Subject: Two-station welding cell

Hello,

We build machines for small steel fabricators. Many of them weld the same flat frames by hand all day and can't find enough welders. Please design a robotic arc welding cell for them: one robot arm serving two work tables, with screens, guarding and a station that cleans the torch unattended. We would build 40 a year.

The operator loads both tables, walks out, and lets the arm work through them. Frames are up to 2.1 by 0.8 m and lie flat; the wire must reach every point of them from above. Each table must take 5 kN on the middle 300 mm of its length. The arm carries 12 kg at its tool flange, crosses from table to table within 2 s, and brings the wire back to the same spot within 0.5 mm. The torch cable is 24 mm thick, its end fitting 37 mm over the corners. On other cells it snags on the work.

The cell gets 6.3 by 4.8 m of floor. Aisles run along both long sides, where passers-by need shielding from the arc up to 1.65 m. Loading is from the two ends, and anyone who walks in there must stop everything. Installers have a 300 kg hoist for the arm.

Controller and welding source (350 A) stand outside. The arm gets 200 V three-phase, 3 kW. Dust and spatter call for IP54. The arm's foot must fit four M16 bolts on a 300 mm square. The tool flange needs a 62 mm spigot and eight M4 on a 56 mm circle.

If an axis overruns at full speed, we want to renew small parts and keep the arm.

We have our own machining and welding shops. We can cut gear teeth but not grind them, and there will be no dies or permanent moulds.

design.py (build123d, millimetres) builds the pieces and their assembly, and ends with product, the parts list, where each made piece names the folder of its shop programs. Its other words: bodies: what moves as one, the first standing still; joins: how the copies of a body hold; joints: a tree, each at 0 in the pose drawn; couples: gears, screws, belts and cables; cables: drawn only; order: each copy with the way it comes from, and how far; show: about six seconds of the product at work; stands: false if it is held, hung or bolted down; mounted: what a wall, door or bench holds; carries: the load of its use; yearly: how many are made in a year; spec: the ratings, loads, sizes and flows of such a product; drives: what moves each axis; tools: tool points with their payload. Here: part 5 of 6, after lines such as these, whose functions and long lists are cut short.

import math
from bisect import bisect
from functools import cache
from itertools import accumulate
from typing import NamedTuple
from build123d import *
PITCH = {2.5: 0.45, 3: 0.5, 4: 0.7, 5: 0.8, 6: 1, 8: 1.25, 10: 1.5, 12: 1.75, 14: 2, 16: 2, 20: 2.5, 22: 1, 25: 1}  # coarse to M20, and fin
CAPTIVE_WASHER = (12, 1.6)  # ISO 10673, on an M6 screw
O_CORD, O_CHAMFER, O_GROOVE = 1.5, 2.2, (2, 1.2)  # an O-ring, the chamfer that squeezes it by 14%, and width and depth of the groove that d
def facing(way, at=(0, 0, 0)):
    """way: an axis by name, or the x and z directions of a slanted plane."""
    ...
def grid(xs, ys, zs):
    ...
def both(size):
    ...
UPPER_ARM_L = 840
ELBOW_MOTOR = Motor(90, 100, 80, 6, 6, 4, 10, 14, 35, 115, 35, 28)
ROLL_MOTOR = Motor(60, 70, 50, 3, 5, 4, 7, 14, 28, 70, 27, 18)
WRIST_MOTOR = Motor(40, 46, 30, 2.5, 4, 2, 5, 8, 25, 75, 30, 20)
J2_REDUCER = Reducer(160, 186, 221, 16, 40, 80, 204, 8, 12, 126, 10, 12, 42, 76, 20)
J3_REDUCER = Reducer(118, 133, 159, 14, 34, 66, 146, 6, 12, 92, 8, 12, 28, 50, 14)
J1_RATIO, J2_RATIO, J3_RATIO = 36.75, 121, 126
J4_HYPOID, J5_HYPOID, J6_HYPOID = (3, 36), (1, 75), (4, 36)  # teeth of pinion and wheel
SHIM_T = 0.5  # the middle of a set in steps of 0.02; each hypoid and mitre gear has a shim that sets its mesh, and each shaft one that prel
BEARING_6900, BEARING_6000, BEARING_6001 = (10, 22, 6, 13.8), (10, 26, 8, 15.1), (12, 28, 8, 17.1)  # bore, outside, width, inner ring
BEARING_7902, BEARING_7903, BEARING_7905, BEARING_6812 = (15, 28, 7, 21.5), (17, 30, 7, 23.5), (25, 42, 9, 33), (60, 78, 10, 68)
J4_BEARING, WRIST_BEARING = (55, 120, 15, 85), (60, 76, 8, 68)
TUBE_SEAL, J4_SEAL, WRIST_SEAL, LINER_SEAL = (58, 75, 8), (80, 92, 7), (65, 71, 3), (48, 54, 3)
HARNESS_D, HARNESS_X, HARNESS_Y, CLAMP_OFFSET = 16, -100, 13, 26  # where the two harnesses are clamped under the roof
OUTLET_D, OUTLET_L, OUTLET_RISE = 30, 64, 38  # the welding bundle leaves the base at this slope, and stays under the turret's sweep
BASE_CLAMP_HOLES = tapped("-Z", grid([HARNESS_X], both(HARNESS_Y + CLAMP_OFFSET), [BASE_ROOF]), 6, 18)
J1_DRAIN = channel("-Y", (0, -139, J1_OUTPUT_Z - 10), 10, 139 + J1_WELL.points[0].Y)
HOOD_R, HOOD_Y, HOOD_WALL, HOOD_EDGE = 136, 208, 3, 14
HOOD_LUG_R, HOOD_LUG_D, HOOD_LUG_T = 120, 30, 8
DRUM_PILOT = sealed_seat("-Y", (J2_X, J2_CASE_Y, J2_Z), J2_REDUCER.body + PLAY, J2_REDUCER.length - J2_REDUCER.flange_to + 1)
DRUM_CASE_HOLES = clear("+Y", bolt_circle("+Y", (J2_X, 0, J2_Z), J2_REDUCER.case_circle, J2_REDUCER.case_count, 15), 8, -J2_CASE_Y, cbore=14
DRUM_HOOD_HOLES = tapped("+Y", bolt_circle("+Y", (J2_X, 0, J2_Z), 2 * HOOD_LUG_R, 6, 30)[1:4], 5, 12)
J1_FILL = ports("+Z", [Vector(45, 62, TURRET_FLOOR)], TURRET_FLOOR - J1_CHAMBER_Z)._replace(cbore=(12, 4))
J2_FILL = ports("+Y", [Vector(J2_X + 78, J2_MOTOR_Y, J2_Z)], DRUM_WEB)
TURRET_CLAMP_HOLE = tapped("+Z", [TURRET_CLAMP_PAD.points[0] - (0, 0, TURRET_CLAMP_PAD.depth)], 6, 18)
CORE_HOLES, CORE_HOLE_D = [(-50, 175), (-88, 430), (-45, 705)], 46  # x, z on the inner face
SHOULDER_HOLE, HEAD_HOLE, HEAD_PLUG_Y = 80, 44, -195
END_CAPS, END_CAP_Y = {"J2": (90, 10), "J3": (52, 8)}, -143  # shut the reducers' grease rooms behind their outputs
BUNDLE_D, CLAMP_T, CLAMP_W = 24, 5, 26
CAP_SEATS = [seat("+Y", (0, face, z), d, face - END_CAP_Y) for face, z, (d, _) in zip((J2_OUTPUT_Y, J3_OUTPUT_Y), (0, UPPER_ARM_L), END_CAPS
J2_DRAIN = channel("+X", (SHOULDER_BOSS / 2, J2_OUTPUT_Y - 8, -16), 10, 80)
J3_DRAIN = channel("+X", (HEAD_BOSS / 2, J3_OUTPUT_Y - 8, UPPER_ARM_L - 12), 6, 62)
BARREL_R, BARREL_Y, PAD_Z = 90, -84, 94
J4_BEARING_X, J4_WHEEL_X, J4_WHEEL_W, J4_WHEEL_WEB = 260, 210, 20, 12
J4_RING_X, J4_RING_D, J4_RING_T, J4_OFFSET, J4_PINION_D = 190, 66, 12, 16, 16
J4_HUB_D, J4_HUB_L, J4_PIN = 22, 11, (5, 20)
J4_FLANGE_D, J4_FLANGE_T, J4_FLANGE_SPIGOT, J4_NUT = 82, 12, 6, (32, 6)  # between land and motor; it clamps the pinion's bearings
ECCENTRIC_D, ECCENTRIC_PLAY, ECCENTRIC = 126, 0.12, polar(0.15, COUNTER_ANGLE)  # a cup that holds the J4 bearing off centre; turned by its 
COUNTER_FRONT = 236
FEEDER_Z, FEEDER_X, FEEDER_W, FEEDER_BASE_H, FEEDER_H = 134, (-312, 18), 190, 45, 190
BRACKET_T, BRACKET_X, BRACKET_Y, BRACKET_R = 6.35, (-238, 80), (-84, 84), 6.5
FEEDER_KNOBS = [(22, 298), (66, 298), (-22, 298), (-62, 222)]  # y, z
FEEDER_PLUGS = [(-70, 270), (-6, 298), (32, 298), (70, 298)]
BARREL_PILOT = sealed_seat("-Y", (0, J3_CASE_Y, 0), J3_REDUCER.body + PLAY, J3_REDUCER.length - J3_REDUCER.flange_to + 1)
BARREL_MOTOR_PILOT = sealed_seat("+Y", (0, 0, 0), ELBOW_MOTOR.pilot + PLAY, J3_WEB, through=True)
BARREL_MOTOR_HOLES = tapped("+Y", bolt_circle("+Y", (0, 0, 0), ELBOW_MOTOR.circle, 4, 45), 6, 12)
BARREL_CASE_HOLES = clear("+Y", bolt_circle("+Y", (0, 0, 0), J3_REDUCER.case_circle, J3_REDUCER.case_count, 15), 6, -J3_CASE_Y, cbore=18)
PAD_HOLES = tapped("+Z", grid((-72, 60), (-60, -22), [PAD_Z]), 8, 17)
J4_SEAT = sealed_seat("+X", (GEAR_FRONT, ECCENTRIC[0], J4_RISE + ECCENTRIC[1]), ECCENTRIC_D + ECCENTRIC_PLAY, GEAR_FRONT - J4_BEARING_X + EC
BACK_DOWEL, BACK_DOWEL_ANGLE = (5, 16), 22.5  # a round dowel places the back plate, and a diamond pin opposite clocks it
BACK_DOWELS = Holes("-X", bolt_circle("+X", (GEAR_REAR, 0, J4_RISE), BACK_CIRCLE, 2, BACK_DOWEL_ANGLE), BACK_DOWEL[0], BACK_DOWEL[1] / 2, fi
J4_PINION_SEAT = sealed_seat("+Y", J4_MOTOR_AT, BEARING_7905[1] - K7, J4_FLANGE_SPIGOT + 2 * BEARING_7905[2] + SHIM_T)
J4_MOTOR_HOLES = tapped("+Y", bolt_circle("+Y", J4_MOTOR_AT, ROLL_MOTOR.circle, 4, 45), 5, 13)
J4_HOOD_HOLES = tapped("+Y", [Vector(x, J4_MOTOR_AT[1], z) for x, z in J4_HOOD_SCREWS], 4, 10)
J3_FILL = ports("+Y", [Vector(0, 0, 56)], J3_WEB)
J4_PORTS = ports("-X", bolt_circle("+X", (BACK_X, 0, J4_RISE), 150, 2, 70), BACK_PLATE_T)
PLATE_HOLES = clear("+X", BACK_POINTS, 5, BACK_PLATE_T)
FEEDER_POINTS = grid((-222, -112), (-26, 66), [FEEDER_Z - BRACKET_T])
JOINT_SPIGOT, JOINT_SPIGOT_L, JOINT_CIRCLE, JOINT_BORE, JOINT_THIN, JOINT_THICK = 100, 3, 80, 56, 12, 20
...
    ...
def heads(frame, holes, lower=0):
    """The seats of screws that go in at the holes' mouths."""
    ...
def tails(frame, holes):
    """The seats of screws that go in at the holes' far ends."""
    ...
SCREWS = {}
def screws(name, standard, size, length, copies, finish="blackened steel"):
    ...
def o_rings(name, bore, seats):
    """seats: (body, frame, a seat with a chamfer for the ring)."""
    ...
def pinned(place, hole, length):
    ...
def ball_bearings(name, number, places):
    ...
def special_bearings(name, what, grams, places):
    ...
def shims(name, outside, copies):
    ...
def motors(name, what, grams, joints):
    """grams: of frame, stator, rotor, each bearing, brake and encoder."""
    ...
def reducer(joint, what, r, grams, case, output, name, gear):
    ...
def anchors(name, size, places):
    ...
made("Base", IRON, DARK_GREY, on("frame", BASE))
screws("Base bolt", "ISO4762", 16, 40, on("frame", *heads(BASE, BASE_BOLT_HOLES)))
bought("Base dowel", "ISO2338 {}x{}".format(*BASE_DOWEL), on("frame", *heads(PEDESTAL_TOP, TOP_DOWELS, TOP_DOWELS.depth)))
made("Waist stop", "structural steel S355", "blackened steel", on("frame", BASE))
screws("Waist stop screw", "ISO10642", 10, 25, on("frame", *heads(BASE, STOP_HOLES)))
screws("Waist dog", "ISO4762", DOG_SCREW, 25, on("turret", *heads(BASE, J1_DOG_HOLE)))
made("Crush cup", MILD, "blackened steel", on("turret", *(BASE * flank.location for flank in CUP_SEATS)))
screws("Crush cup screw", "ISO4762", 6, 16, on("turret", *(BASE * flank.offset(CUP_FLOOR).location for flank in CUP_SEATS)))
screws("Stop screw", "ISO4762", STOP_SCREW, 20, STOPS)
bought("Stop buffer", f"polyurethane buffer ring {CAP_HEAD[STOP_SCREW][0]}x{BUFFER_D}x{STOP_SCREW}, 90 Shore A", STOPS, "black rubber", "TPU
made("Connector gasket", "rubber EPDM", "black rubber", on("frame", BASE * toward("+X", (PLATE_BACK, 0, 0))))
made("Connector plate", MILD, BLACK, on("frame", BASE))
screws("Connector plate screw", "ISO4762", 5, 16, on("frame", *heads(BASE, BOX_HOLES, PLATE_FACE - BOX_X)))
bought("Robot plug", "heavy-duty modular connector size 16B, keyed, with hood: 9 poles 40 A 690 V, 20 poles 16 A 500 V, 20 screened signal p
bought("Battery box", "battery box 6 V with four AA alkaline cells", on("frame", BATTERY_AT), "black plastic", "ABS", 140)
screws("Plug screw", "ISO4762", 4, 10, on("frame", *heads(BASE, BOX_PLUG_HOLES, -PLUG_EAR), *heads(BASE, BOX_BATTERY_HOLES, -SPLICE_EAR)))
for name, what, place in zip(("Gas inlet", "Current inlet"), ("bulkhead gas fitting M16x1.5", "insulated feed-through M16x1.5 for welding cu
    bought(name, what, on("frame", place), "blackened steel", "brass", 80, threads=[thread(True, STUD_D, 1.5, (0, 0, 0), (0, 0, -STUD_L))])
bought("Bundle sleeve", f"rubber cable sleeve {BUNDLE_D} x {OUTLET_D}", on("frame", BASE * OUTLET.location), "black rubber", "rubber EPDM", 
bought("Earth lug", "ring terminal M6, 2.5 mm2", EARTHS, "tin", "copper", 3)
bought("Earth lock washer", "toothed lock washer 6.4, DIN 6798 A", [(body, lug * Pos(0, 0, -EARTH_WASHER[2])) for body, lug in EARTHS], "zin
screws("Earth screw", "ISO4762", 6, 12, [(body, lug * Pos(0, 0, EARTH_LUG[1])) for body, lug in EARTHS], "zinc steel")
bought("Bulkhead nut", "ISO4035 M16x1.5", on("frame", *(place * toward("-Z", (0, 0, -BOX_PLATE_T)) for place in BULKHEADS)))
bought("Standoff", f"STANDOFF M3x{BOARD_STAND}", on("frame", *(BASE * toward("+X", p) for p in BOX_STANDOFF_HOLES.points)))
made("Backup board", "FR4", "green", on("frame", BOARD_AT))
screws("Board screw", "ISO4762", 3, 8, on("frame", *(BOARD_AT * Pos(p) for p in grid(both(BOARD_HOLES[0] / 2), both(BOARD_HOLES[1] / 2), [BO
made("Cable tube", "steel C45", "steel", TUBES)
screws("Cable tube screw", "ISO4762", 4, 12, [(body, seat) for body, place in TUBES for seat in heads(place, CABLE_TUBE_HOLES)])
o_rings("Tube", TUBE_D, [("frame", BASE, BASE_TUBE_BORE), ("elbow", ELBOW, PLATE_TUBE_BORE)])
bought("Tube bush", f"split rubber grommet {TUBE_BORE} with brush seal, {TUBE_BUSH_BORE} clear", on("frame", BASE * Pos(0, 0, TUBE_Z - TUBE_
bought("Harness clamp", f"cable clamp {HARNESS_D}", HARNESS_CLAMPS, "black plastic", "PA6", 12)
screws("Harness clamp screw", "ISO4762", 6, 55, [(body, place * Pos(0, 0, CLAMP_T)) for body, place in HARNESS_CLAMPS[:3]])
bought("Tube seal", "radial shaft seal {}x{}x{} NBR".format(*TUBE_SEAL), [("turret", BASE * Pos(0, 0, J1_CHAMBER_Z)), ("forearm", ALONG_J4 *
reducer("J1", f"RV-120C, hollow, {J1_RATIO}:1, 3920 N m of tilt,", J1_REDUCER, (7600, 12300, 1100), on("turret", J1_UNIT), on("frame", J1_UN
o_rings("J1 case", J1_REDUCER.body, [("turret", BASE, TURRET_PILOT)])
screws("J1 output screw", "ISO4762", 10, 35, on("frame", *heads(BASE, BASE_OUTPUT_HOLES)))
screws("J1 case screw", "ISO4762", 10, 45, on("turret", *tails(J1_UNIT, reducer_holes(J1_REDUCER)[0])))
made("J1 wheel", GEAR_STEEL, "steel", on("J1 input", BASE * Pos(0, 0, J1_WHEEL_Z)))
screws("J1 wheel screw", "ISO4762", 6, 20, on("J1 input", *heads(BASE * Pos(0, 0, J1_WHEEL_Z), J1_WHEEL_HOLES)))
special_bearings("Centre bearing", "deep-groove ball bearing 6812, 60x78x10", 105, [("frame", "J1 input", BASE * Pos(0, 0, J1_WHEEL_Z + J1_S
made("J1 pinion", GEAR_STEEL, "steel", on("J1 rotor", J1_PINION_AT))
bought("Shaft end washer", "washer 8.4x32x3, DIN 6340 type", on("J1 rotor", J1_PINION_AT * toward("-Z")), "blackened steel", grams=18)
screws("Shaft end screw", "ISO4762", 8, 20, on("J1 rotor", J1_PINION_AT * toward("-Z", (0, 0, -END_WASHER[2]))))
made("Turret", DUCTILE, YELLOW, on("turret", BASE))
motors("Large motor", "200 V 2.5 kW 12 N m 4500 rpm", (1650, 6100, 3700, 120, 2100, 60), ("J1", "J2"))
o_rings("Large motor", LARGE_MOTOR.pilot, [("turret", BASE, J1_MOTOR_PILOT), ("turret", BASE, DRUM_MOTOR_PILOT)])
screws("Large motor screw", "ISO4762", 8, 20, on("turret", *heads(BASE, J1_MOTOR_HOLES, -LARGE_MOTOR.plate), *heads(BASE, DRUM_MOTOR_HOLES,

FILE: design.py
# Grease goes in on one side of each gear train and leaves on the other.
screws("Grease plug", "plug", 6, 6, [(body, seat) for body, frame, holes, sunk in (
    ("turret", BASE, J1_FILL, 0), ("turret", BASE, J2_FILL, 0), ("arm", ARM, J3_DRAIN, 2.5), ("elbow", ELBOW, J3_FILL, 0), ("elbow", ELBOW, J4_PORTS, 0),
    ("forearm", WRIST, J5_FILL, 0), ("forearm", WRIST, J5_DRAIN, 1), *(("wrist", WRIST, port, 2) for port in J6_PORTS)) for seat in heads(frame, holes, sunk)])
screws("Drain plug", "plug", 10, 8, [("frame", heads(BASE, J1_DRAIN, 3.5)[0]), ("arm", heads(ARM, J2_DRAIN, 3)[0])])
bought("Power junction", "sealed harness junction with keyed sockets and strain reliefs, 40 A 400 V", SPLICES[:1], "black plastic", "PA6-GF30", 120)
bought("Connector block", "sealed harness junction with four keyed sockets and strain reliefs, 25 A 400 V", SPLICES[1:2], "black plastic", "PA6-GF30", 110, threads=[socket_thread(*socket) for socket in ELBOW_SOCKETS])
bought("Wrist junction", "sealed harness junction with keyed sockets and strain reliefs, 25 A 400 V", SPLICES[2:], "black plastic", "PA6-GF30", 60)
for kind, (name, what, grams) in enumerate((("Power plug", "M15, 6 poles 20 A 400 V", 14), ("Encoder plug", "M9, 8 poles, screened", 6))):
    bought(name, f"keyed round plug {what}", on("elbow", J4_PLUGS[kind], *(place for place, (own, _) in zip(BLOCK_PLUGS, ELBOW_SOCKETS) if own == kind)), "black plastic", "PA6-GF30", grams,
           threads=[socket_thread(kind, Plane.XY, male=False)])
screws("Connector block screw", "ISO4762", 4, 10, [(body, seat) for body, frame, holes in SPLICE_HOLES for seat in heads(frame, holes, -SPLICE_EAR)])
made("Shoulder hood", "PA12", YELLOW, on("turret", BASE))
screws("Shoulder hood screw", "ISO4762", 5, 16, on("turret", *heads(BASE, DRUM_HOOD_HOLES, -HOOD_LUG_T)))

# ---------------------------------------------------------------- shoulder, upper arm and elbow

reducer("J2", f"RV-125N, {J2_RATIO}:1", J2_REDUCER, (4700, 9200, 650), on("turret", J2_CASE), on("arm", J2_OUTPUT), "input gear", on("J2 rotor", MOTORS["J2"][3]))
o_rings("J2 case", J2_REDUCER.body, [("turret", BASE, DRUM_PILOT)])
screws("J2 draw bolt", "ISO4762", 8, 50, on("J2 rotor", *heads(MOTORS["J2"][3], draw_bolt_hole("J2"))))
screws("J2 output screw", "ISO4762", 10, 80, on("arm", *heads(J2_OUTPUT, reducer_holes(J2_REDUCER)[1])))
screws("J2 case screw", "ISO4762", 8, 80, on("turret", *heads(BASE, DRUM_CASE_HOLES)))
made("Upper arm", IRON, YELLOW, on("arm", ARM))
bought("Arm grommet", f"split rubber grommet {CORE_HOLE_D} for a {HARNESS_D} mm cable", on("arm", *GROMMETS), "black rubber", "rubber EPDM", 22)
bought("Arm plug", f"rubber plug {CORE_HOLE_D} with a clip for a {HARNESS_D} mm cable", on("arm", ARM_PLUG_AT), "black rubber", "rubber EPDM", 40)
bought("Head plug", f"rubber cup plug {HEAD_HOLE}", on("arm", ARM * toward("-Y", (0, HEAD_PLUG_Y, UPPER_ARM_L))), "black rubber", "rubber EPDM", 10)
for (joint, (d, width)), cap_seat in zip(END_CAPS.items(), CAP_SEATS):
    bought(f"{joint} end cap", f"sealing end cap {d}x{width} NBR", on("arm", *heads(ARM, cap_seat, cap_seat.depth)), "black rubber", "rubber NBR", round(0.6 * d))
reducer("J3", f"RV-42N, {J3_RATIO}:1", J3_REDUCER, (1900, 4400, 380), on("elbow", J3_CASE), on("arm", J3_OUTPUT), "input gear", on("J3 rotor", MOTORS["J3"][3]))
o_rings("J3 case", J3_REDUCER.body, [("elbow", ELBOW, BARREL_PILOT)])
screws("J3 draw bolt", "ISO4762", 5, 45, on("J3 rotor", *heads(MOTORS["J3"][3], draw_bolt_hole("J3"))))
screws("J3 output screw", "ISO4762", 8, 70, on("arm", *heads(J3_OUTPUT, reducer_holes(J3_REDUCER)[1])))
screws("J3 case screw", "ISO4762", 6, 70, on("elbow", *heads(ELBOW, BARREL_CASE_HOLES)))
made("Elbow housing", CAST_ALLOY, YELLOW, on("elbow", ELBOW))
motors("J3 motor", "200 V 1 kW 4 N m 6000 rpm", (650, 2100, 1300, 26, 1000, 35), ("J3",))
o_rings("J3 motor", ELBOW_MOTOR.pilot, [("elbow", ELBOW, BARREL_MOTOR_PILOT)])
screws("J3 motor screw", "ISO4762", 6, 20, on("elbow", *heads(ELBOW, BARREL_MOTOR_HOLES, -ELBOW_MOTOR.plate)))
bought("Cable clamp", f"cable clamp {BUNDLE_D}", CLAMPS, "black plastic", "PA6", 25)
screws("Cable clamp screw", "ISO4762", 6, 16, [(body, place * Pos(0, 0, CLAMP_T)) for body, place in [*CLAMPS, ("forearm", LEAD_CLAMP_AT), HARNESS_CLAMPS[3]]])
made("Spacer", ALLOY, "aluminium", on("elbow", *(ELBOW * Pos(p) for p in PAD_HOLES.points)) + on("frame", *heads(BASE, BASE_CLAMP_HOLES)) + on("turret", *heads(BASE, TURRET_CLAMP_HOLE)))
made("Feeder bracket", MILD, DARK_GREY, on("elbow", ELBOW * Pos(0, 0, FEEDER_Z - BRACKET_T)))
screws("Feeder bracket screw", "ISO4762", 8, 55, on("elbow", *heads(ELBOW, PAD_HOLES, PAD_Z - FEEDER_Z)))
FEEDER = "four-roll wire feeder 42 V 150 W with gas valve"
bought("Feeder base", FEEDER, on("elbow", ELBOW), "#9a9a9c plastic", "PA6-GF30", 1900, threads=threads(FEEDER_HOLES))
bought("Feeder case", FEEDER, on("elbow", ELBOW), DARK_GREY, "aluminium", 1100)
bought("Feeder drive", FEEDER, on("elbow", ELBOW), "steel", grams=3100)
bought("Torch socket", FEEDER, on("elbow", ALONG_J4 * Pos(0, 0, FEEDER_X[1])), "black plastic", "PA6-GF30", 250)
bought("Feeder button", FEEDER, on("elbow", *(ELBOW * toward("+X", (FEEDER_X[1], y, z)) for y, z in FEEDER_KNOBS)), "white plastic", "ABS", 12)
bought("Feeder coupling", FEEDER, on("elbow", *(ELBOW * toward("-X", (FEEDER_X[0], y, z)) for y, z in FEEDER_PLUGS)), "chrome", "brass", 40)
screws("Feeder screw", "ISO4762", 6, 20, on("elbow", *(ELBOW * toward("-Z", p) for p in FEEDER_POINTS)))

# ---------------------------------------------------------------- J4 and forearm

motors("J4 motor", "200 V 400 W 1.3 N m 5000 rpm", (215, 480, 400, 26, 400, 14), ("J4",))
made("J4 motor flange", ALLOY, "aluminium", on("elbow", J4_PINION_AT))
o_rings("J4 flange", BEARING_7905[1], [("elbow", ELBOW, J4_PINION_SEAT)])
screws("J4 motor screw", "ISO4762", 5, 30, on("elbow", *heads(ELBOW, J4_MOTOR_HOLES, -ROLL_MOTOR.plate - J4_FLANGE_T)))
made("J4 hood", "PA12", YELLOW, on("elbow", ELBOW))
screws("J4 hood screw", "ISO4762", 4, 16, on("elbow", *heads(ELBOW, J4_HOOD_HOLES, -HOOD_LUG_T)))
# The hypoid and mitre sets come from a gear maker as lapped pairs without a case, their ends finished to order; each is listed as a unit, and drawn to its pitch faces without teeth
J4_SET, J5_SET, J6_SET = (f"hypoid reducer set {wheel}:{pinion} teeth, {size} mm, {offset} offset, carburised and lapped" for (pinion, wheel), size, offset in (
    (J4_HYPOID, J4_RING_D, J4_OFFSET), (J5_HYPOID, RING_D, PINIONS[0][1]), (J6_HYPOID, RING_D, -PINIONS[1][1])))
bought("J4 hypoid pinion", J4_SET, on("J4 rotor", J4_PINION_AT), "steel", grams=130, threads=[thread(True, BEARING_7905[0], PITCH[BEARING_7905[0]], (0, 0, J4_PINION_START), (0, 0, J4_FLANGE_SPIGOT + 1))])
special_bearings("J4 pinion bearing", "angular-contact ball bearing 7905A5, 25x42x9, of a preloaded back-to-back pair, sealed", 43, J4_PINION_BEARINGS)
bought("J4 pinion nut", "slotted self-locking bearing nut M25x1", on("J4 rotor", J4_PINION_AT * Pos(0, 0, J4_FLANGE_SPIGOT - J4_NUT[1])), "blackened steel", grams=14,
       threads=[thread(False, BEARING_7905[0], PITCH[BEARING_7905[0]], (0, 0, 0), (0, 0, J4_NUT[1]))])
shims("J4 pinion", BEARING_7905[1], on("elbow", J4_PINION_AT * Pos(0, 0, J4_PINION_COLLAR)))
bought("J4 hypoid wheel", J4_SET, on("J4 counter", J4_COUNTER), "steel", grams=300)
bought("Counter pin", "spring pin {}x{}, ISO 8752".format(*J4_PIN), on("J4 counter", pinned(J4_COUNTER, COUNTER_PIN_HOLE, J4_PIN[1])), "steel", grams=2)
made("Countershaft", GEAR_STEEL, "steel", on("J4 counter", J4_COUNTER))
ball_bearings("Counter bearing", 6001, COUNTER_BEARINGS)
shims("Counter", BEARING_6001[1], on("elbow", *(J4_COUNTER * Pos(0, 0, z) for z in (COUNTERSHAFT.start - SHIM_T, COUNTER_FRONT + BEARING_6001[2]))))
made("Back plate", ALLOY, YELLOW, on("elbow", ELBOW))
BACK_PINS = [ELBOW * toward("-X", p + (BACK_DOWELS.depth, 0, 0), -BACK_DOWEL_ANGLE) for p in BACK_DOWELS.points]
bought("Back plate dowel", "ISO2338 {}x{}".format(*BACK_DOWEL), on("elbow", BACK_PINS[1]))
bought("Back plate diamond pin", "diamond locating pin {}x{}, hardened and ground, shank r6, head g6".format(*BACK_DOWEL), on("elbow", BACK_PINS[0]), "steel", grams=2)  # its lands lie across the line to the dowel
screws("Back plate screw", "ISO4762", 5, 20, on("elbow", *tails(ELBOW, PLATE_HOLES)))
made("J4 wheel", GEAR_STEEL, "steel", on("forearm", ALONG_J4))
screws("J4 wheel screw", "ISO4762", 5, 40, on("forearm", *tails(ALONG_J4, J4_WHEEL_HOLES)))
for ring, body, grams in (("inner", "forearm", 380), ("outer", "elbow", 620)):
    bought(f"J4 bearing {ring} ring", "crossed roller bearing 55x120x15, with plain 5.5 holes through both rings", on(body, ALONG_J4 * Pos(0, 0, J4_BEARING_X)), "steel", grams=grams)
made("Eccentric ring", "steel C45", "blackened steel", on("elbow", ALONG_J4 * Pos(*ECCENTRIC)))
o_rings("Eccentric", ECCENTRIC_D, [("elbow", ELBOW, J4_SEAT)])
screws("Eccentric ring screw", "ISO4762", 5, 16, on("elbow", *heads(ALONG_J4 * Pos(*ECCENTRIC), ECCENTRIC_HOLES)))
made("Seal ring", ALLOY, DARK_GREY, on("elbow", ALONG_J4))
screws("Seal ring screw", "ISO4762", 5, 35, on("elbow", *heads(ALONG_J4, SEAL_RING_HOLES)))  # with thread sealant, as their holes open into the grease
bought("J4 seal", "radial shaft seal 80x92x7 NBR", on("elbow", ALONG_J4 * Pos(0, 0, SEAL_RING.inside[0][1] - J4_SEAL[2])), "black rubber", "rubber NBR", 20)
made("Forearm root", CAST_ALLOY, YELLOW, on("forearm", ALONG_J4))
made("Forearm tube", CAST_ALLOY, YELLOW, on("forearm", ALONG_J4))
made("Wrist base", CAST_ALLOY, YELLOW, on("forearm", FOREARM))
# Each is tightened to 9.5 kN, which presses its washer on the machined seat with 120 MPa; J3's peak adds 4.2 kN to the worst one's joint.
screws("Forearm screw", "captive", 6, 25, on("forearm", *(seat for holes in (ROOT_JOINT_HOLES, TUBE_FRONT_HOLES) for seat in heads(ALONG_J4, holes, -JOINT_THIN - CAPTIVE_WASHER[1]))))
bought("Forearm dowel", "ISO2338 {}x{}".format(*JOINT_DOWEL), on("forearm", *(seat for holes in (ROOT_DOWEL, TUBE_FRONT_DOWEL) for seat in heads(ALONG_J4, holes, JOINT_DOWEL[1] / 2))))
bought("Lead clamp", f"cable clamp {LEAD_D}", on("forearm", LEAD_CLAMP_AT), "black plastic", "PA6", 9)
made("Hood strap", MILD, "zinc steel", on("forearm", STRAP_AT))
screws("Hood strap screw", "ISO4762", 4, 10, on("forearm", *heads(FOREARM, STRAP_HOLES, -STRAP_T)))
made("Wrist hood", "PA12", YELLOW, on("forearm", FOREARM))
screws("Wrist hood screw", "ISO7380", 3, 6, on("forearm", *(seat for holes in STRAP_TAPS for seat in heads(STRAP_AT, holes, -HOOD_WALL))))

# ---------------------------------------------------------------- wrist and torch

motors("Wrist motor", "200 V 200 W 0.5 N m 6000 rpm", (112, 190, 165, 6, 190, 8), ("J5", "J6"))
screws("Wrist motor screw", "ISO4762", 4, 16, on("forearm", *(MOTORS[joint][2] * toward("-Z", p) for joint in ("J5", "J6") for p in motor_screws(WRIST_MOTOR))))
made("Wrist arm", ALLOY, DARK_GREY, on("forearm", WRIST))
screws("Wrist arm screw", "ISO4762", 5, 20, on("forearm", *tails(WRIST, ARM_ROOT_HOLES)))
made("Wrist cover", ALLOY, DARK_GREY, on("forearm", WRIST))
o_rings("Wrist cover", WRIST_CHAMBER, [("forearm", WRIST, J5_CHAMBER)])
screws("Wrist cover screw", "ISO10642", 3, 12, on("forearm", *heads(WRIST, COVER_SCREW_HOLES)))
made("Pinion sleeve", ALLOY, "aluminium", on("forearm", *PINION_AXES))
bought("J5 hypoid pinion", J5_SET, on("J5 rotor", PINION_AXES[0]), "steel", grams=120)
bought("J6 hypoid pinion", J6_SET, on("J6 rotor", PINION_AXES[1]), "steel", grams=120)
# Face to face and preloaded by their shims: J5's peak thrust of 3 kN, with its side load, comes to 0.9 of the front bearing's static rating.
special_bearings("Pinion bearing", "angular-contact ball bearing 7902A5, 15x28x7, sealed", 15, FRONT_BEARINGS)
special_bearings("Pinion rear bearing", "angular-contact ball bearing 7903A5, 17x30x7, sealed", 17, REAR_BEARINGS)
shims("Pinion", BEARING_7902[1], [(housing, place * Pos(0, 0, BEARING_7902[2])) for _, housing, place in FRONT_BEARINGS])
shims("Pinion rear", BEARING_7903[1], [(housing, place * Pos(0, 0, -SHIM_T)) for _, housing, place in REAR_BEARINGS])
bought("J5 hypoid wheel", J5_SET, on("wrist", J5_WHEEL_AT), "steel", grams=95)
made("J5 wheel shim", "steel DC01", "steel", on("wrist", J5_WHEEL_AT * Pos(0, 0, -SHIM_T)))
screws("J5 wheel screw", "ISO10642", 4, 12, on("wrist", *heads(J5_WHEEL_AT, J5_WEB_HOLES)))
bought("J5 wheel dowel", "diamond locating pin {}x{}, hardened and ground, shank r6, head g6".format(*J5_PIN), on("wrist", *heads(WRIST, J5_RING_DOWELS, J5_PIN_SHANK)), "steel", grams=1)  # their lands lie across the line to the axis
for ring, bodies in (("inner", ("wrist", "flange")), ("outer", ("forearm", "wrist"))):
    bought(f"Wrist bearing {ring} ring", "thin crossed roller bearing RA6008, 60x76x8", list(zip(bodies, WRIST_BEARINGS)), "steel", grams=48)
for ring, outside, bodies in (("inner", WRIST_SEAL[0], ("wrist", "flange")), ("outer", WRIST_BEARING[1], ("forearm", "wrist"))):
    shims(f"Wrist {ring}", outside, [(body, place * Pos(0, 0, -SHIM_T)) for body, place in zip(bodies, WRIST_BEARINGS)])
made("Retainer", "steel C45", "blackened steel", RETAINERS)
screws("Retainer screw", "ISO10642", 3, 10, [(body, seat) for body, place in RETAINERS for seat in heads(place, RETAINER_HOLES)])
bought("Wrist seal", "sealing ring 65x71x3 NBR", [(body, place * Pos(0, 0, 0.5)) for body, place in RETAINERS], "black rubber", "rubber NBR", 4)
made("Wrist housing", CAST_ALLOY, DARK_GREY, on("wrist", WRIST))
bought("Liner seal", "sealing ring 48x54x3 NBR", on("wrist", ALONG_J6 * toward("-Z", (0, 0, J6_CHAMBER_X))), "black rubber", "rubber NBR", 3)
bought("Bore cap", "sealing end cap {}x{} NBR".format(*BORE_CAP), on("wrist", J6_DRIVE * Pos(0, 0, 2 - CHEEK_R)), "black rubber", "rubber NBR", 3)
bought("J6 hypoid wheel", J6_SET, on("J6 cross", J6_WHEEL_AT), "steel", grams=135)
made("J6 wheel shim", "steel DC01", "steel", on("J6 cross", J6_CROSS * Pos(0, 0, CROSS_FACE)))
screws("Cross shaft screw", "ISO10642", 3, 10, on("J6 cross", *heads(J6_WHEEL_AT, J6_WEB_HOLES)))
made("Cross shaft", TOUGH_STEEL, "steel", on("J6 cross", J6_CROSS))
bought("Mitre gear", "mitre gearbox set 1:1, module 1.25, 16 teeth, carburised, 2.2 N m running and 5.5 N m peak", [("J6 cross", J6_CROSS), ("J6 shaft", J6_DRIVE)], "steel", grams=17)

bought("Wrist pin", "spring pin {}x{}, ISO 8752".format(*WRIST_PIN), [(body, pinned(place, MITRE_PIN_HOLE, WRIST_PIN[1])) for body, place in PARTS["Mitre gear"][1]], "steel", grams=0.6)
ball_bearings("Cross bearing", 6000, [("J6 cross", "wrist", J6_CROSS * Pos(0, 0, MITRE_BACK))])
shims("Cross", BEARING_6000[1], on("wrist", J6_CROSS * Pos(0, 0, MITRE_BACK - SHIM_T)))
made("J6 shaft", GEAR_STEEL, "steel", on("J6 shaft", J6_DRIVE))
made("Shaft spacer", "steel C45", "steel", on("J6 shaft", J6_DRIVE))
ball_bearings("Wrist shaft bearing", 6900, SMALL_BEARINGS)
shims("Wrist shaft", BEARING_6900[1], [("wrist", J6_DRIVE * Pos(0, 0, J6_TEETH[0])), ("forearm", ALONG_J5 * Pos(0, 0, BEARING_6900[2] - COVER_SEAT.points[0].Y))])
made("J6 wheel", GEAR_STEEL, "steel", on("flange", ALONG_J6))
screws("J6 wheel screw", "ISO4762", 2.5, 20, on("flange", *heads(ALONG_J6, J6_WHEEL_HOLES)))
made("Tool flange", TOUGH_STEEL, "steel", on("flange", ALONG_J6))
made("Cable liner", "acetal (POM)", "white plastic", on("flange", ALONG_J6))
bought("Tool dowel", "diamond locating pin {}x{}, hardened and ground, shank r6, head g6".format(*TOOL_PIN), on("flange", ALONG_J6 * toward("+Z", TOOL_DOWEL.points[0] - (0, 0, TOOL_DOWEL.depth), TOOL_PIN_ANGLE)), "steel", grams=1)  # its lands lie across the line to the axis
made("Torch mount", ALLOY, BLACK, on("flange", ALONG_J6))
screws("Torch mount screw", "ISO4762", 4, 16, on("flange", *tails(ALONG_J6, MOUNT_HOLES)))
made("Torch body", "phenolic laminate", "#38383a plastic", on("flange", ALONG_J6))  # glass-cloth grade, which grows with heat as the brass in it does
screws("Torch body screw", "ISO10642", 5, 20, on("flange", *(seat for holes in MOUNT_SIDE_HOLES for seat in heads(ALONG_J6, holes))))
made("Neck holder", "brass C360", "brass", on("flange", ALONG_J6))
bought("Neck key", "ISO2338 {}x{}".format(*NECK_KEY), on("flange", *heads(ALONG_J6, BODY_KEY_HOLE, BODY_KEY_HOLE.depth - 1)))
bought("Cable end", "torch cable end M14 with gas way, 350 A", on("flange", ALONG_J6 * Pos(0, 0, NECK_HOLDER.start)), "brass", "brass", 140,
       threads=[thread(True, HOLDER_THREAD.d, PITCH[HOLDER_THREAD.d], (0, 0, 0), (0, 0, CABLE_END.outside[-1][1]))])
NECK_RING = round(NECK_D)
bought("Neck O-ring", f"ORING {NECK_RING}x{O_CORD}", on("flange", ALONG_J6 * Pos(0, 0, HOLDER_GROOVE + O_GROOVE[0] / 2)), "black rubber")  # FKM, for the heat
screws("Neck screw", "ISO4762", 4, 16, on("flange", *heads(WRIST, NECK_FLANGE_HOLES)), "zinc steel")
SWAN_NECK = f"MIG robot torch neck {NECK_ANGLE} degrees, 350 A, air-cooled, insulated, with keyed flange"
bought("Torch neck", SWAN_NECK, on("flange", WRIST), "stainless steel", "stainless steel 304", 72)
bought("Neck core", SWAN_NECK, on("flange", WRIST), "copper", "copper", 255, threads=[thread(False, *NECK_THREAD[:2], on_neck(NECK_LEG).origin, on_neck(NECK_LEG - NECK_THREAD[2]).origin)])
bought("Neck insulator", SWAN_NECK, on("flange", WRIST), "white plastic", "PPS-GF40", 80)
bought("Nozzle bush", SWAN_NECK, on("flange", WRIST * on_neck(BUSH_AT).location), "nickel", "brass", 24, threads=[thread(True, BUSH_D, PITCH[BUSH_D], (0, 0, BUSH_L), (0, 0, BUSH_COLLAR))])
made("Nozzle", "copper", "nickel", on("flange", WRIST * on_neck(BUSH_AT).location))
PARTS["Nozzle"][0]["threads"] = threads(NOZZLE_THREAD)
bought("Tip holder", "MIG contact tip holder M10x1 / M6 with gas ports", on("flange", WRIST * on_neck(NECK_LEG).location), "brass", "brass", 26,
       threads=[thread(True, *NECK_THREAD[:2], (0, 0, 0), (0, 0, 2 - NECK_THREAD[2])), thread(False, 6, PITCH[6], (0, 0, TIP_HOLDER_L), (0, 0, 12))])
bought("Contact tip", "MIG contact tip M6 for 1.2 mm wire", on("flange", WRIST * on_neck(NECK_LEG + TIP_HOLDER_L).location), "copper", "copper", 11, threads=[thread(True, 6, PITCH[6], (0, 0, 0), (0, 0, -8))])

# ---------------------------------------------------------------- pedestal and tables

made("Pedestal foot", MILD, BLACK, on("frame", Pos()))
made("Column", MILD, BLACK, on("frame", Pos(0, 0, FOOT_T)))
made("Gusset", MILD, BLACK, on("frame", *(Rot(0, 0, 45 + 90 * k) * toward("-Y", (GUSSET_ROOT, GUSSET_T / 2, FOOT_T)) for k in range(4))))
made("Pedestal top", MILD, BLACK, on("frame", PEDESTAL_TOP))
anchors("Pedestal", 20, heads(Pos(), FOOT_ANCHORS))
made("Table leg", MILD, BLACK, on("frame", *(leg * Pos(0, 0, LEG_Z + LEG_PLATE_T) for leg in LEGS)))
made("Leg plate", MILD, BLACK, on("frame", *(leg * Pos(0, 0, LEG_Z) for leg in LEGS)))
bought("Levelling foot", "levelling foot 110, M20, with lock nut", on("frame", *LEGS), BLACK, grams=1100, threads=[thread(True, 20, PITCH[20], (0, 0, FOOT_STEM[1]), (0, 0, LEG_Z))])
bought("Return lug", "cable lug M10, 70 mm2", on("frame", *RETURNS), "tin", "copper", 45)
bought("Return washer", "conical spring washer 10.5, DIN 6796", on("frame", *(lug * Pos(0, 0, RETURN_LUG[1]) for lug in RETURNS)), "zinc steel", grams=6)
screws("Return screw", "ISO4762", 10, 20, on("frame", *(lug * Pos(0, 0, RETURN_LUG[1] + RETURN_WASHER[2]) for lug in RETURNS)), "zinc steel")
made("Cross tie", MILD, BLACK, on("frame", *(table * toward("+X", p) for table in TABLES for p in grid([-CROSS_L / 2], both(LEG_Y), (TIE_Z, RAIL_Z - RAIL_H / 2)))))
made("Long tie", MILD, BLACK, on("frame", *(table * toward("+Y", (x, -LONG_TIE_L / 2, TIE_Z)) for table in TABLES for x in both(LEG_X))))
made("Middle tie", MILD, BLACK, on("frame", *(table * toward("+X", (-MID_TIE_L / 2, 0, TIE_Z)) for table in TABLES)))
made("Table rail", MILD, BLACK, on("frame", *(table * toward("+Y", (p.X, -RAIL_L / 2, RAIL_Z + RAIL_H / 2)) for table in TABLES for p in SLAT_HOLES.points)))
made("Slat", MILD, "#a3a2a6 steel", on("frame", *SLATS))
made("End slat", MILD, "#a3a2a6 steel", on("frame", *END_SLATS))
screws("Slat screw", "ISO4762", 8, 16, on("frame", *(seat for slat in SLATS + END_SLATS for seat in heads(slat, SLAT_HOLES))))

# ---------------------------------------------------------------- screens, light curtains and torch cleaner

made("Post", MILD, LIGHT_GREY, on("frame", *(post * Pos(0, 0, POST_FOOT_T) for post in POSTS)))
made("Post foot", MILD, LIGHT_GREY, on("frame", *FEET[:len(POSTS)]))
PARTS["Column foot"] = {**PARTS["Post foot"][0], "finish": BLACK}, on("frame", *FEET[len(POSTS):])
anchors("Post", 10, [foot * Pos(p) for foot in FEET for p in grid(both(POST_ANCHORS[0] / 2), both(POST_ANCHORS[1] / 2), [POST_FOOT_T])])
made("Jamb", MILD, LIGHT_GREY, on("frame", *JAMBS))
bought("Post cap", "ribbed tube plug 63.5 square", on("frame", *(post * Pos(0, 0, POST_H - CAP_T) for post in POSTS)), "#9a9b9e plastic", "LDPE", 20)
for bay, places in PANELS.items():
    made(f"{bay.capitalize()} panel", "PC", "grey clear", on("frame", *places))
    made(f"{bay.capitalize()} skirt", MILD, LIGHT_GREY, on("frame", *SKIRTS[bay]))
# The lowest screws hold the skirts too
screws("Panel screw", "flanged", 6, 16, on("frame", *(seat * Pos(0, 0, SKIRT_T * (seat.position.Z < SKIRT_Z[1])) for jamb in JAMBS for seat in heads(jamb, JAMB_HOLES, -PANEL_T))), "zinc steel")
made("Curtain column", MILD, BLACK, on("frame", *(stand * Pos(0, 0, POST_FOOT_T) for stand in STANDS)))
bought("Column cap", "ribbed tube plug 63.5 square, for a thick wall", on("frame", *(stand * Pos(0, 0, STAND_H) for stand in CAPPED_STANDS)), "black plastic", "LDPE", 20)
CURTAIN_SET = "safety light curtain type 4, 24 V, 600 mm field, with brackets"
bought("Light curtain", CURTAIN_SET, on("frame", *CURTAINS), YELLOW, "aluminium", 1100)
bought("Curtain window", CURTAIN_SET, on("frame", *CURTAINS), "black plastic", "acrylic", 18)
bought("Curtain bracket", CURTAIN_SET, on("frame", *CURTAIN_HOLDERS), "aluminium", "aluminium", 160)
screws("Curtain screw", "ISO4762", 5, 10, on("frame", *(seat for stand in STANDS for seat in heads(stand * Pos(0, 0, POST_FOOT_T), STAND_HOLES, -5))), "zinc steel")
made("Button desk", MILD, BLACK, on("frame", *DESKS))
BUTTON_SET = "control station 24 V with three buttons and two-channel emergency stop"
bought("Button box", BUTTON_SET, on("frame", *(desk * Pos(0, 0, DESK_T) for desk in DESKS)), "#e6d410 plastic", "PC", 380, threads=threads(BUTTON_BOX_HOLES))
for name, colour, places in zip(("Reset button", "Start button", "Hold button", "Stop button"), ("white", "#2fb58a", "red", "red"), BUTTONS):
    bought(name, BUTTON_SET, on("frame", *places), f"{colour} plastic", "PC", 15)
screws("Button box screw", "ISO4762", 4, 16, on("frame", *(seat for desk in DESKS for seat in heads(desk, BUTTON_BOX_HOLES))), "zinc steel")
made("Cleaner foot", MILD, BLACK, on("frame", CLEANER))
anchors("Cleaner", 10, [CLEANER * Pos(p) for p in CLEANER_ANCHORS])
made("Cleaner post", MILD, BLACK, on("frame", CLEANER * Pos(0, 0, CLEANER_T)))
made("Cleaner rib", MILD, BLACK, on("frame", *(CLEANER * Rot(0, 0, 90 * k) * toward("-Y", (POST / 2, CLEANER_T / 2, CLEANER_T)) for k in range(4))))
made("Head plate", MILD, BLACK, on("frame", *(CLEANER * Pos(0, 0, z) for z in (CLEANER_NECK - CLEANER_T, CLEANER_TOP))))
made("Cleaner head", MILD, BLACK, on("frame", CLEANER * Pos(0, 0, CLEANER_NECK)))
made("Tray", MILD, BLACK, on("frame", TRAY_AT))
bought("Reamer unit", "pneumatic nozzle reaming unit, 6 bar", on("frame", HEAD_UNITS[0]), "#8c8d90 paint", "aluminium", 5200)
bought("Wire cutter", "pneumatic wire cutting unit, 6 bar", on("frame", HEAD_UNITS[1]), "#6c6d70 paint", "aluminium", 3900)
screws("Unit screw", "ISO4762", 8, 20, on("frame", *(seat for holes in HEAD_UNIT_HOLES for seat in heads(CLEANER * Pos(0, 0, CLEANER_NECK), holes, -10))), "zinc steel")
bought("Catch pot", "catch pot for spatter and spray", on("frame", TRAY_UNITS[0]), "#a5a5a8 plastic", "PP", 180, threads=threads(SPRAYER_HOLE))
bought("Spray bottle", "anti-spatter reservoir, 0.7 l", on("frame", TRAY_UNITS[1]), "#e6d410 plastic", "HDPE", 760, threads=threads(SPRAYER_HOLE))
screws("Tray screw", "ISO4762", 8, 25, on("frame", *(TRAY_AT * toward("-Z", p) for p in TRAY_SCREWS)), "zinc steel")


def places(name):
    return [place for _, place in PARTS[name][1]]


def copies(name, shape=None):
    shape = make_screw(*SCREWS[name]) if shape is None else shape
    return [place * shape for place in places(name)]


# ================================================================ joins, order of assembly and cables

def named(name, *numbers):
    return [f"{name}-{k}" for k in numbers or range(1, len(PARTS[name][1]) + 1)]


def span(first, count):
    return range(first, first + count)


def pairs(first, second, how):
    return [[a, b, how] for a, b in zip(first * (len(second) // len(first) or 1), second * (len(first) // len(second) or 1))]


def nearest(name, host, how, count=1):
    """Joins each copy to the nearest copies of its host, in plan."""
    away = lambda a, b: math.dist(tuple(a.position)[:2], tuple(b.position)[:2])
    return [[copy, other, how] for copy, place in zip(named(name), places(name))
            for other, _ in sorted(zip(named(host), places(host)), key=lambda item: away(place, item[1]))[:count]]


def point(frame, *at):
    return [round(v, 3) for v in (frame * Pos(*at)).position]


def heading(frame, *way):
    return [round(v, 5) for v in (frame * Pos(*way)).position - frame.position]


def put(what, way=None, travel=0):
    what = [what] if isinstance(what, str) else what
    return [{"put": what, **({"from": list(facing(way).z_dir) if isinstance(way, str) else way, "travel": travel} if way else {})}]


def along(name, travel, *numbers, way=(0, 0, 1)):
    """Puts copies in along their own axes."""
    steps = {}
    for copy in named(name, *numbers):
        steps.setdefault(tuple(heading(places(name)[int(copy.split("-")[-1]) - 1], *way)), []).append(copy)
    return [step for line, what in steps.items() for step in put(what, list(line), travel)]


def drive_in(name, *numbers, reach=0):
    return along(name, SCREWS[name][2] + 2 + reach, *numbers)


def step_in(what, *path):
    return [{"put": what, "path": [list(leg) for leg in path]}]


def from_the_sides(name, rows, rise):
    """Bolts that come down beside uprights which stand at y = rows, each from its own side."""
    sides = [math.copysign(1, min((place.position.Y - y for y in rows), key=abs)) for place in places(name)]
    return [step for side in (-1, 1) for step in step_in([copy for copy, own in zip(named(name), sides) if own == side], (0, 0, rise), (0, 300 * side, 0))]


def group(name, steps, way=None, travel=0):
    return [{"group": name, "steps": steps}, *put(f"@{name}", way, travel)]


def motor(name, k=1):
    return [*(f"{name} {part}-{k}" for part in ("frame", "stator", "rotor", "brake", "encoder")), *named(f"{name} bearing", 2 * k - 1, 2 * k)]


def rings(name, k=1):
    return [f"{name} inner ring-{k}", f"{name} outer ring-{k}"]


def stop_in(k):
    return [*drive_in("Stop screw", k), *along("Stop buffer", 14, k)]


def earth_in(k, reach):
    return [*along("Earth lock washer", reach, k), *along("Earth lug", reach, k), *drive_in("Earth screw", k, reach=reach)]

def waist_order():
    return [
        *put("Turret-1"), *put("Tube seal-1", "-Z", 70), *drive_in("Grease plug", 1, 2, reach=20), *drive_in("Waist dog"), *along("Crush cup", 15), *drive_in("Crush cup screw", reach=60),
        *group("J1 drive", [*put(["J1 reducer case-1", "J1 reducer output-1", "J1 centre gear-1"]), *put("J1 case O-ring-1", "+Z", 35),
                            *group("J1 wheel", [*put("J1 wheel-1"), *put(rings("Centre bearing"), "-Z", 20)], "+Z", 20), *drive_in("J1 wheel screw")], "-Z", 60),
        *drive_in("J1 case screw"),
        *group("base", [*put("Base-1"), *put("Waist stop-1", "+Z", 60), *drive_in("Waist stop screw", reach=40), *drive_in("Drain plug", 1, reach=5)], "-Z", 80),
        *drive_in("J1 output screw", reach=140), *put("Tube O-ring-1", "-Z", 160), *put("Cable tube-1", "-Z", 280), *drive_in("Cable tube screw", *span(1, 4), reach=150),
        *put("Tube bush-1", "-Z", 180), *put(named("Spacer", 5, 6), "-Z", 150), *put(named("Harness clamp", 1, 2), "-Z", 120), *drive_in("Harness clamp screw", 1, 2, reach=100),
        *earth_in(1, 145), *along("Bundle sleeve", OUTLET_L),
        *put("Spacer-7", "+Z", 40), *put("Harness clamp-3", "+Z", 40), *drive_in("Harness clamp screw", 3),
        *put("Connector gasket-1", "-X", 10),
        *group("connector plate", [*put("Connector plate-1"), *put(named("Standoff"), "-X", 15), *put("Backup board-1", "+X", 10), *drive_in("Board screw"), *put("Robot plug-1", "-X", 25),
                                   *put("Battery box-1", "-X", 10), *drive_in("Plug screw"), *put(["Gas inlet-1", "Current inlet-1"], "-X", 25), *put(named("Bulkhead nut"), "+X", 15)], "-X", 30),
        *drive_in("Connector plate screw")]


def upper_arm_order():
    return [*put("Upper arm-1"), *put(["J2 end cap-1", "J3 end cap-1"], "+Y", 45), *drive_in("Drain plug", 2, reach=12), *drive_in("Grease plug", 3, reach=8), *stop_in(1),
            *(step for joint in ("J2", "J3") for step in [*put([f"{joint} reducer case-1", f"{joint} reducer output-1"], "+Y", 20), *drive_in(f"{joint} output screw", reach=15), *put(f"{joint} case O-ring-1", "+Y", 50)]),
            *put(named("Arm grommet"), "+Y", 20), *put("Arm plug-1", "+Y", 60), *put("Head plug-1", "-Y", 20), *earth_in(2, 15), *put(named("Cable clamp", 1, 2), "-Y", 15), *drive_in("Cable clamp screw", 1, 2)]


def elbow_order():
    return [
        *put("Elbow housing-1"), *stop_in(2), *put("Eccentric O-ring-1", "+X", 10), *put("Eccentric ring-1", "+X", 25), *put(rings("J4 bearing"), "+X", 20),
        *group("seal ring", [*put("Seal ring-1"), *put("J4 seal-1", "-X", 20)], "+X", 10), *drive_in("Seal ring screw", reach=12),
        *put("Forearm root-1", "+X", 35), *put("Forearm dowel-1", "+X", 15),
        *group("J4 wheel", put("J4 wheel-1"), "-X", 360), *drive_in("J4 wheel screw", reach=340), *put("Tube seal-2", "-X", 340), *put("Counter shim-2", "-X", 340),
        *group("countershaft", [*put("Countershaft-1"), *put("J4 hypoid wheel-1", "-X", 90), *along("Counter pin", 25),
                                *put(rings("Counter bearing", 1), "-X", 15), *put(rings("Counter bearing", 2), "+X", 15)], "-X", 340),
        *put(["Back plate dowel-1", "Back plate diamond pin-1"], "-X", 15), *group("back plate", [*put("Back plate-1"), *put("Counter shim-1", "+X", 12)], "-X", 230), *drive_in("Back plate screw"), *drive_in("Grease plug", 4, 5, 6),
        *drive_in("Eccentric ring screw"),  # once the ring is turned to the backlash
        *put("Tube O-ring-2", "-X", 10), *put("Cable tube-2", "-X", 340), *drive_in("Cable tube screw", *span(5, 4)), *put("Connector block-1", "-X", 15), *drive_in("Connector block screw", 3, 4),
        *put("J4 pinion shim-1", "+Y", 30),
        *group("J4 pinion", [*put("J4 hypoid pinion-1"), *put(rings("J4 pinion bearing", 2), "+Y", 32), *put(rings("J4 pinion bearing", 1), "+Y", 24), *put("J4 pinion nut-1", "+Y", 14)], "+Y", 60),
        *put("J4 flange O-ring-1", "+Y", 12), *put("J4 motor flange-1", "+Y", 15), *put(motor("J4 motor"), "+Y", 35), *drive_in("J4 motor screw"),
        *along("Power plug", 12), *along("Encoder plug", 12), *put("J4 hood-1", "+Y", 137), *drive_in("J4 hood screw", reach=127), *along("Cable clamp", 15, 3), *drive_in("Cable clamp screw", 3),
        *put("Harness clamp-4", "+Y", 30), *drive_in("Cable clamp screw", 5)]


def retainer_order(k, way):
    return [*group(f"retainer {k}", [*put(f"Retainer-{k}"), *put(f"Wrist seal-{k}", way, 8)], way, 20), *drive_in("Retainer screw", *span(8 * k - 7, 8))]


def wrist_order():
    housing = [
        *put("Wrist housing-1"), *drive_in("Grease plug", 9, 10, reach=4), *put("Wrist shaft shim-1", "-X", 100),
        *group("J6 shaft", [*put("J6 shaft-1"), *put(rings("Wrist shaft bearing", 3), "-X", 55), *put(rings("Wrist shaft bearing", 2), "-X", 50), *put("Shaft spacer-1", "-X", 45), *put(rings("Wrist shaft bearing", 1), "-X", 22),
                            *put("Mitre gear-2", "-X", 15), *along("Wrist pin", 20, 2)], "-X", 110),
        *put("Bore cap-1", "-X", 15), *put("Liner seal-1", "+X", 35), *put("Wrist outer shim-2", "+X", 15),
        *group("J6 output", [*put("J6 wheel-1"), *put("Wrist inner shim-2", "+X", 10), *put(rings("Wrist bearing", 2), "+X", 10), *put("Tool flange-1", "+X", 12), *drive_in("J6 wheel screw"),
                             *put("Cable liner-1", "+X", 45)], "+X", 35), *retainer_order(2, "+X")]
    return [
        *put("Wrist arm-1"), *put("Wrist outer shim-1", "+Y", 35), *put(rings("Wrist bearing", 1), "+Y", 35), *retainer_order(1, "+Y"), *group("wrist housing", housing, "+Y", 45),
        *put(named("J5 wheel dowel"), "-Y", 50), *put("Wrist inner shim-1", "-Y", 50), *put("J5 wheel shim-1", "-Y", 50), *put("J5 hypoid wheel-1", "-Y", 50), *drive_in("J5 wheel screw", reach=35),
        *(step for k, joint in enumerate(("J5", "J6"), 1) for step in [
            *put(f"Pinion shim-{k}", "-X", 75),
            *group(f"{joint} pinion", [*put(f"{joint} hypoid pinion-1"), *put(rings("Pinion rear bearing", k), "-X", 30), *put(rings("Pinion bearing", k), "+X", 40)], "-X", 105),
            *put(f"Pinion rear shim-{k}", "-X", 25), *put(f"Pinion sleeve-{k}", "-X", 25)]),
        *put("Cross shim-1", "-Y", 60),  # sets the mitre mesh; the wheel's shim then sets the hypoid's, and the cover's the preload
        *group("cross shaft", [*put("Cross shaft-1"), *put(rings("Cross bearing"), "+Y", 22), *put("Mitre gear-1", "+Y", 15), *along("Wrist pin", 20, 1), *put(rings("Wrist shaft bearing", 4), "-Y", 10)], "-Y", 70),
        *put("J6 wheel shim-1", "-Y", 30), *put("J6 hypoid wheel-1", "-Y", 30), *drive_in("Cross shaft screw", reach=10)]


def forearm_order():
    return [
        *put("Forearm dowel-2", "+X", 15), *put("Wrist base-1", "+X", 15), *drive_in("Forearm screw", *span(7, 6), reach=300),
        *group("wrist", wrist_order(), "+X", 30), *drive_in("Wrist arm screw"), *put("Wrist cover O-ring-1", "-Y", 20),
        *group("wrist cover", [*put("Wrist cover-1"), *put("Wrist shaft shim-2", "+Y", 10)], "-Y", 20), *drive_in("Wrist cover screw"), *drive_in("Grease plug", 7, 8),
        *(step for k in (1, 2) for step in step_in(motor("Wrist motor", k), (-28, 0, 0), (0, -70, 0))), *step_in(named("Wrist motor screw"), (-135, 0, 0), (0, -80, 0)),
        *put("Hood strap-1", "-Y", 60), *drive_in("Hood strap screw", reach=45), *put("Wrist junction-1", "-Y", 60), *drive_in("Connector block screw", 5, 6, reach=45),
        *put("Lead clamp-1", "-Y", 60), *drive_in("Cable clamp screw", 4, reach=45), *put("Wrist hood-1", "-Y", 70), *drive_in("Wrist hood screw")]


def torch_order():
    out = list(NECK_WAY)
    return [
        *put("Tool dowel-1", "+X", 10), *put("Torch mount-1", "+X", 15), *drive_in("Torch mount screw", reach=60),
        *group("torch body", [*put("Torch body-1"), *put("Neck holder-1", "+X", 90), *put("Neck key-1", "+X", 25), {"put": ["Neck O-ring-1"], "in_place": "threaded"}, *put("Cable end-1", "-X", 20)], "+X", 65), *drive_in("Torch body screw"),
        *group("torch neck", [*put(["Torch neck-1", "Neck core-1", "Neck insulator-1", "Nozzle bush-1"]),
                              *put("Tip holder-1", out, 25), *put("Contact tip-1", out, 12), *put("Nozzle-1", out, 70)], "+X", 35), *drive_in("Neck screw", reach=8)]


def robot_order():
    return [
        *waist_order(), *group("upper arm", upper_arm_order(), "-Y", 160), *drive_in("J2 case screw", reach=15),
        *group("J1 motor", [*put(motor("Large motor", 1)), *put("Large motor O-ring-1", "-Z", 50), *put("J1 pinion-1", "-Z", 45), *put("Shaft end washer-1", "-Z", 10), *drive_in("Shaft end screw")], "+Z", 340),
        *drive_in("Large motor screw", *span(1, 4)),
        *group("J2 motor", [*put(motor("Large motor", 2)), *put("Large motor O-ring-2", "-Y", 50), *put("J2 input gear-1", "-Y", 45), *drive_in("J2 draw bolt", reach=15)], "+Y", 290), *drive_in("Large motor screw", *span(5, 4), reach=20),
        *put("Power junction-1", "+Y", 30), *drive_in("Connector block screw", 1, 2), *put("Shoulder hood-1", "+Y", 290), *drive_in("Shoulder hood screw", reach=200),
        *group("elbow", elbow_order(), "+Y", 100), *drive_in("J3 case screw", reach=20),
        *group("J3 motor", [*put(motor("J3 motor")), *put("J3 motor O-ring-1", "-Y", 45), *put("J3 input gear-1", "-Y", 40), *drive_in("J3 draw bolt", reach=30)], "+Y", 350), *drive_in("J3 motor screw"),
        *put("Forearm tube-1", "+X", 15), *drive_in("Forearm screw", *span(1, 6), reach=390), *forearm_order()]


def feeder_order():
    unit = [copy for name, (entry, _) in PARTS.items() if entry.get("bought") == FEEDER for copy in named(name)]
    return [*put(named("Spacer", *span(1, 4)), "+Z", 30), *put("Feeder bracket-1", "+Z", 280), *drive_in("Feeder bracket screw"), *put(unit, "+Z", 220), *drive_in("Feeder screw")]


def table_order(k):
    legs, ties = span(4 * k + 1, 4), span(4 * k + 1, 4)
    end = lambda near, far, low: [*group(f"leg {near}", [*put(f"Table leg-{near}"), *put(f"Leg plate-{near}", "-Z", 30)]), *put(named("Cross tie", low, low + 1), "+X", 15),
                                  *group(f"leg {far}", [*put(f"Table leg-{far}"), *put(f"Leg plate-{far}", "-Z", 30)], "+X", 15)]
    return [*group(f"table end {2 * k + 1}", end(legs[0], legs[2], ties[0])), *put(named("Long tie", 2 * k + 1, 2 * k + 2), "+Y", 15),
            *group(f"table end {2 * k + 2}", end(legs[1], legs[3], ties[2]), "+Y", 15), *put(f"Middle tie-{k + 1}", "+Z", 560), *put(named("Table rail", *span(3 * k + 1, 3)), "+Z", 15),
            *put(named("Levelling foot", *legs), "-Z", 60), *put(named("Slat", *span((SLAT_COUNT - 2) * k + 1, SLAT_COUNT - 2)) + named("End slat", 2 * k + 1, 2 * k + 2), "+Z", 15)]


def cell_order():
    desks = [step for k, desk in enumerate(DESKS, 1) for step in put([f"{name}-{k}" for name, (entry, _) in PARTS.items() if entry.get("bought") == BUTTON_SET], heading(desk, 0, 0, 1), 60)]
    curtains = [step for k, stand in enumerate(STANDS, 1) for step in put([f"Light curtain-{k}", f"Curtain window-{k}", *named("Curtain bracket", 2 * k - 1, 2 * k)], heading(stand, 0, 1, 0), 60)]
    return [
        *put("Pedestal foot-1"), *put("Column-1", "+Z", 15), *put(named("Gusset"), "+Z", 700), *put("Pedestal top-1", "+Z", 15), *put(named("Base dowel"), "+Z", 15), *put(named("Pedestal anchor"), "+Z", 160),
        *group("robot", robot_order(), "+Z", 40), *from_the_sides("Base bolt", [0], 45), *feeder_order(), *torch_order(),
        *(step for k in range(len(TABLES)) for step in group(f"table {k + 1}", table_order(k), "+Z", 1000)), *drive_in("Slat screw", reach=12), *put(named("Return lug"), "+Y", 20), *put(named("Return washer"), "+Y", 20), *drive_in("Return screw"),
        *put(["Cleaner foot-1", *named("Post foot"), *named("Column foot")], "+Z", 2400), *put(["Cleaner post-1", *named("Post"), *named("Curtain column")], "+Z", 2400),
        *along("Jamb", 60, way=(0, 1, 0)), *put(named("Button desk"), "+Z", 80),
        *put(named("Cleaner rib"), "+Z", 660), *put("Tray-1", "+X", 60), *put("Head plate-1", "+Z", 15), *put("Cleaner head-1", "+Z", 15), *put("Head plate-2", "+Z", 15),
        *from_the_sides("Post anchor", ROWS, 80), *from_the_sides("Cleaner anchor", CLEANER_AT[1:], 80), *put(named("Post cap") + named("Column cap"), "+Z", 20),
        *put([copy for bay in BAYS for copy in named(f"{bay.capitalize()} panel")], "+Z", POST_H),
        *put([copy for bay in BAYS for copy in named(f"{bay.capitalize()} skirt")], "+Z", POST_H), *drive_in("Panel screw"),
        *curtains, *drive_in("Curtain screw"), *desks, *drive_in("Button box screw"),
        *put("Reamer unit-1", "+X", 60), *put("Wire cutter-1", "-X", 60), *(step for k in span(1, 8) for step in drive_in("Unit screw", k)), *put(["Catch pot-1", "Spray bottle-1"], "+X", 120), *drive_in("Tray screw")]


def pressed_rings(name, shafts, housings):
    return [*pairs(named(f"{name} inner ring"), shafts, "press"), *pairs(named(f"{name} outer ring"), housings, "press")]

PRESSED = [("Tube seal-1", "Turret-1"), ("Tube seal-2", "J4 wheel-1"), ("J4 seal-1", "Seal ring-1"), ("Wrist seal-1", "Retainer-1"), ("Wrist seal-2", "Retainer-2"),
           ("Liner seal-1", "Wrist housing-1"), ("Bore cap-1", "Wrist housing-1"), ("Bundle sleeve-1", "Base-1"), ("Tool dowel-1", "Tool flange-1"), ("Cable liner-1", "Tool flange-1"),
           ("J4 hypoid wheel-1", "Countershaft-1"), ("Counter pin-1", "Countershaft-1"),
           ("Mitre gear-1", "Cross shaft-1"), ("Wrist pin-1", "Cross shaft-1"), ("Mitre gear-2", "J6 shaft-1"), ("Wrist pin-2", "J6 shaft-1"),
           ("Counter pin-1", "J4 hypoid wheel-1"), ("Wrist pin-1", "Mitre gear-1"), ("Wrist pin-2", "Mitre gear-2"),
           ("Neck holder-1", "Torch body-1"), ("Neck key-1", "Neck holder-1"), ("Forearm dowel-1", "Forearm root-1"), ("Forearm dowel-2", "Forearm tube-1"), ("Tube bush-1", "Cable tube-1"),
           *((copy, "Upper arm-1") for copy in ("J2 end cap-1", "J3 end cap-1", "Arm plug-1", "Head plug-1")), *((dowel, "Pedestal top-1") for dowel in named("Base dowel")),
           *zip(named("Stop buffer"), named("Stop screw"))]
JOINS = [
    *([a, b, "press"] for a, b in PRESSED), *pairs(named("Standoff"), ["Connector plate-1"], "press"), *pairs(named("Arm grommet"), ["Upper arm-1"], "press"), *pairs(named("J5 wheel dowel"), ["Wrist housing-1"], "press"),
    *pairs(["Back plate dowel-1", "Back plate diamond pin-1"], ["Elbow housing-1"], "press"), *nearest("Post cap", "Post", "press"), *nearest("Column cap", "Curtain column", "press"),
    *pressed_rings("Counter bearing", ["Countershaft-1"], ["Back plate-1", "Elbow housing-1"]),
    *(join for name in ("Pinion bearing", "Pinion rear bearing") for join in pressed_rings(name, ["J5 hypoid pinion-1", "J6 hypoid pinion-1"], ["Wrist arm-1"])),
    *pressed_rings("Wrist shaft bearing", ["J6 shaft-1"] * 3 + ["Cross shaft-1"], ["Wrist housing-1"] * 3 + ["Wrist cover-1"]), *pressed_rings("Cross bearing", ["Cross shaft-1"], ["Wrist housing-1"]),
    *pressed_rings("J4 pinion bearing", ["J4 hypoid pinion-1"], ["Elbow housing-1"]), ["Centre bearing outer ring-1", "J1 wheel-1", "press"],
    # Each hypoid pinion runs in its own bearings and slides on its motor's keyed shaft, so that no thrust reaches the motor and it comes off by its screws
    ["J4 hypoid pinion-1", "J4 motor rotor-1", "press"], ["J5 hypoid pinion-1", "Wrist motor rotor-1", "press"], ["J6 hypoid pinion-1", "Wrist motor rotor-2", "press"],
    # The feeder comes as one unit, screwed together by its maker
    ["Feeder case-1", "Feeder base-1", "snap"], ["Feeder drive-1", "Feeder base-1", "press"], *pairs(["Torch socket-1", *named("Feeder button"), *named("Feeder coupling")], ["Feeder case-1"], "press"),
    # MAG fillet welds
    *pairs(["Pedestal foot-1", "Pedestal top-1", *named("Gusset")], ["Column-1"], "weld"), *pairs(named("Gusset"), ["Pedestal foot-1"], "weld"),
    *pairs(named("Leg plate"), named("Table leg"), "weld"),
    *([f"Cross tie-{4 * t + k + 1}", f"Table leg-{4 * t + k // 2 + side}", "weld"] for t in range(2) for k in range(4) for side in (1, 3)),
    *([f"Long tie-{k + 1}", f"Table leg-{2 * k + end}", "weld"] for k in range(4) for end in (1, 2)),
    *([f"Middle tie-{k // 2 + 1}", f"Long tie-{k + 1}", "weld"] for k in range(4)),
    *([f"Table rail-{3 * t + 2 * side + 1}", f"Table leg-{4 * t + 2 * side + end}", "weld"] for t in range(2) for side in (0, 1) for end in (1, 2)),
    *([f"Table rail-{3 * t + 2}", f"Cross tie-{4 * t + end}", "weld"] for t in range(2) for end in (2, 4)),
    *pairs(named("Post"), named("Post foot"), "weld"), *nearest("Jamb", "Post", "weld"), *pairs(named("Curtain column"), named("Column foot"), "weld"), *nearest("Button desk", "Curtain column", "weld"),
    *pairs(["Cleaner foot-1", "Head plate-1", "Tray-1", *named("Cleaner rib")], ["Cleaner post-1"], "weld"), *pairs(named("Cleaner rib"), ["Cleaner foot-1"], "weld"), *pairs(named("Head plate"), ["Cleaner head-1"], "weld")]


def cable(d, finish, *legs):
    """legs: (body, frame, corners ...). The cable runs straight from corner to corner, and bends there at four diameters' radius or more where there is room."""
    corners = [(body, Vector(point(frame, *p))) for body, frame, *line in legs for p in line]
    ways = [b - a for (_, a), (_, b) in zip(corners, corners[1:])]
    through = [(*corners[0], ways[0])]
    for k, (before, after) in enumerate(zip(ways, ways[1:]), 1):
        room = min(before.length / (1 if k == 1 else 2), after.length / (1 if k == len(ways) - 1 else 2))
        back = min(max(4 * d * math.tan(math.radians(before.get_angle(after) / 2)), d), room)
        through += [(corners[k][0], corners[k][1] + way.normalized() * step, way) for way, step in ((before, -back), (after, back))]
    through.append((*corners[-1], ways[-1]))
    kept = [stop for k, stop in enumerate(through) if k == 0 or (stop[1] - through[k - 1][1]).length > 1]
    return {"d": d, "finish": finish, "through": [[body, [round(v, 2) for v in p], [round(v, 4) for v in way.normalized()]] for body, p, way in kept]}
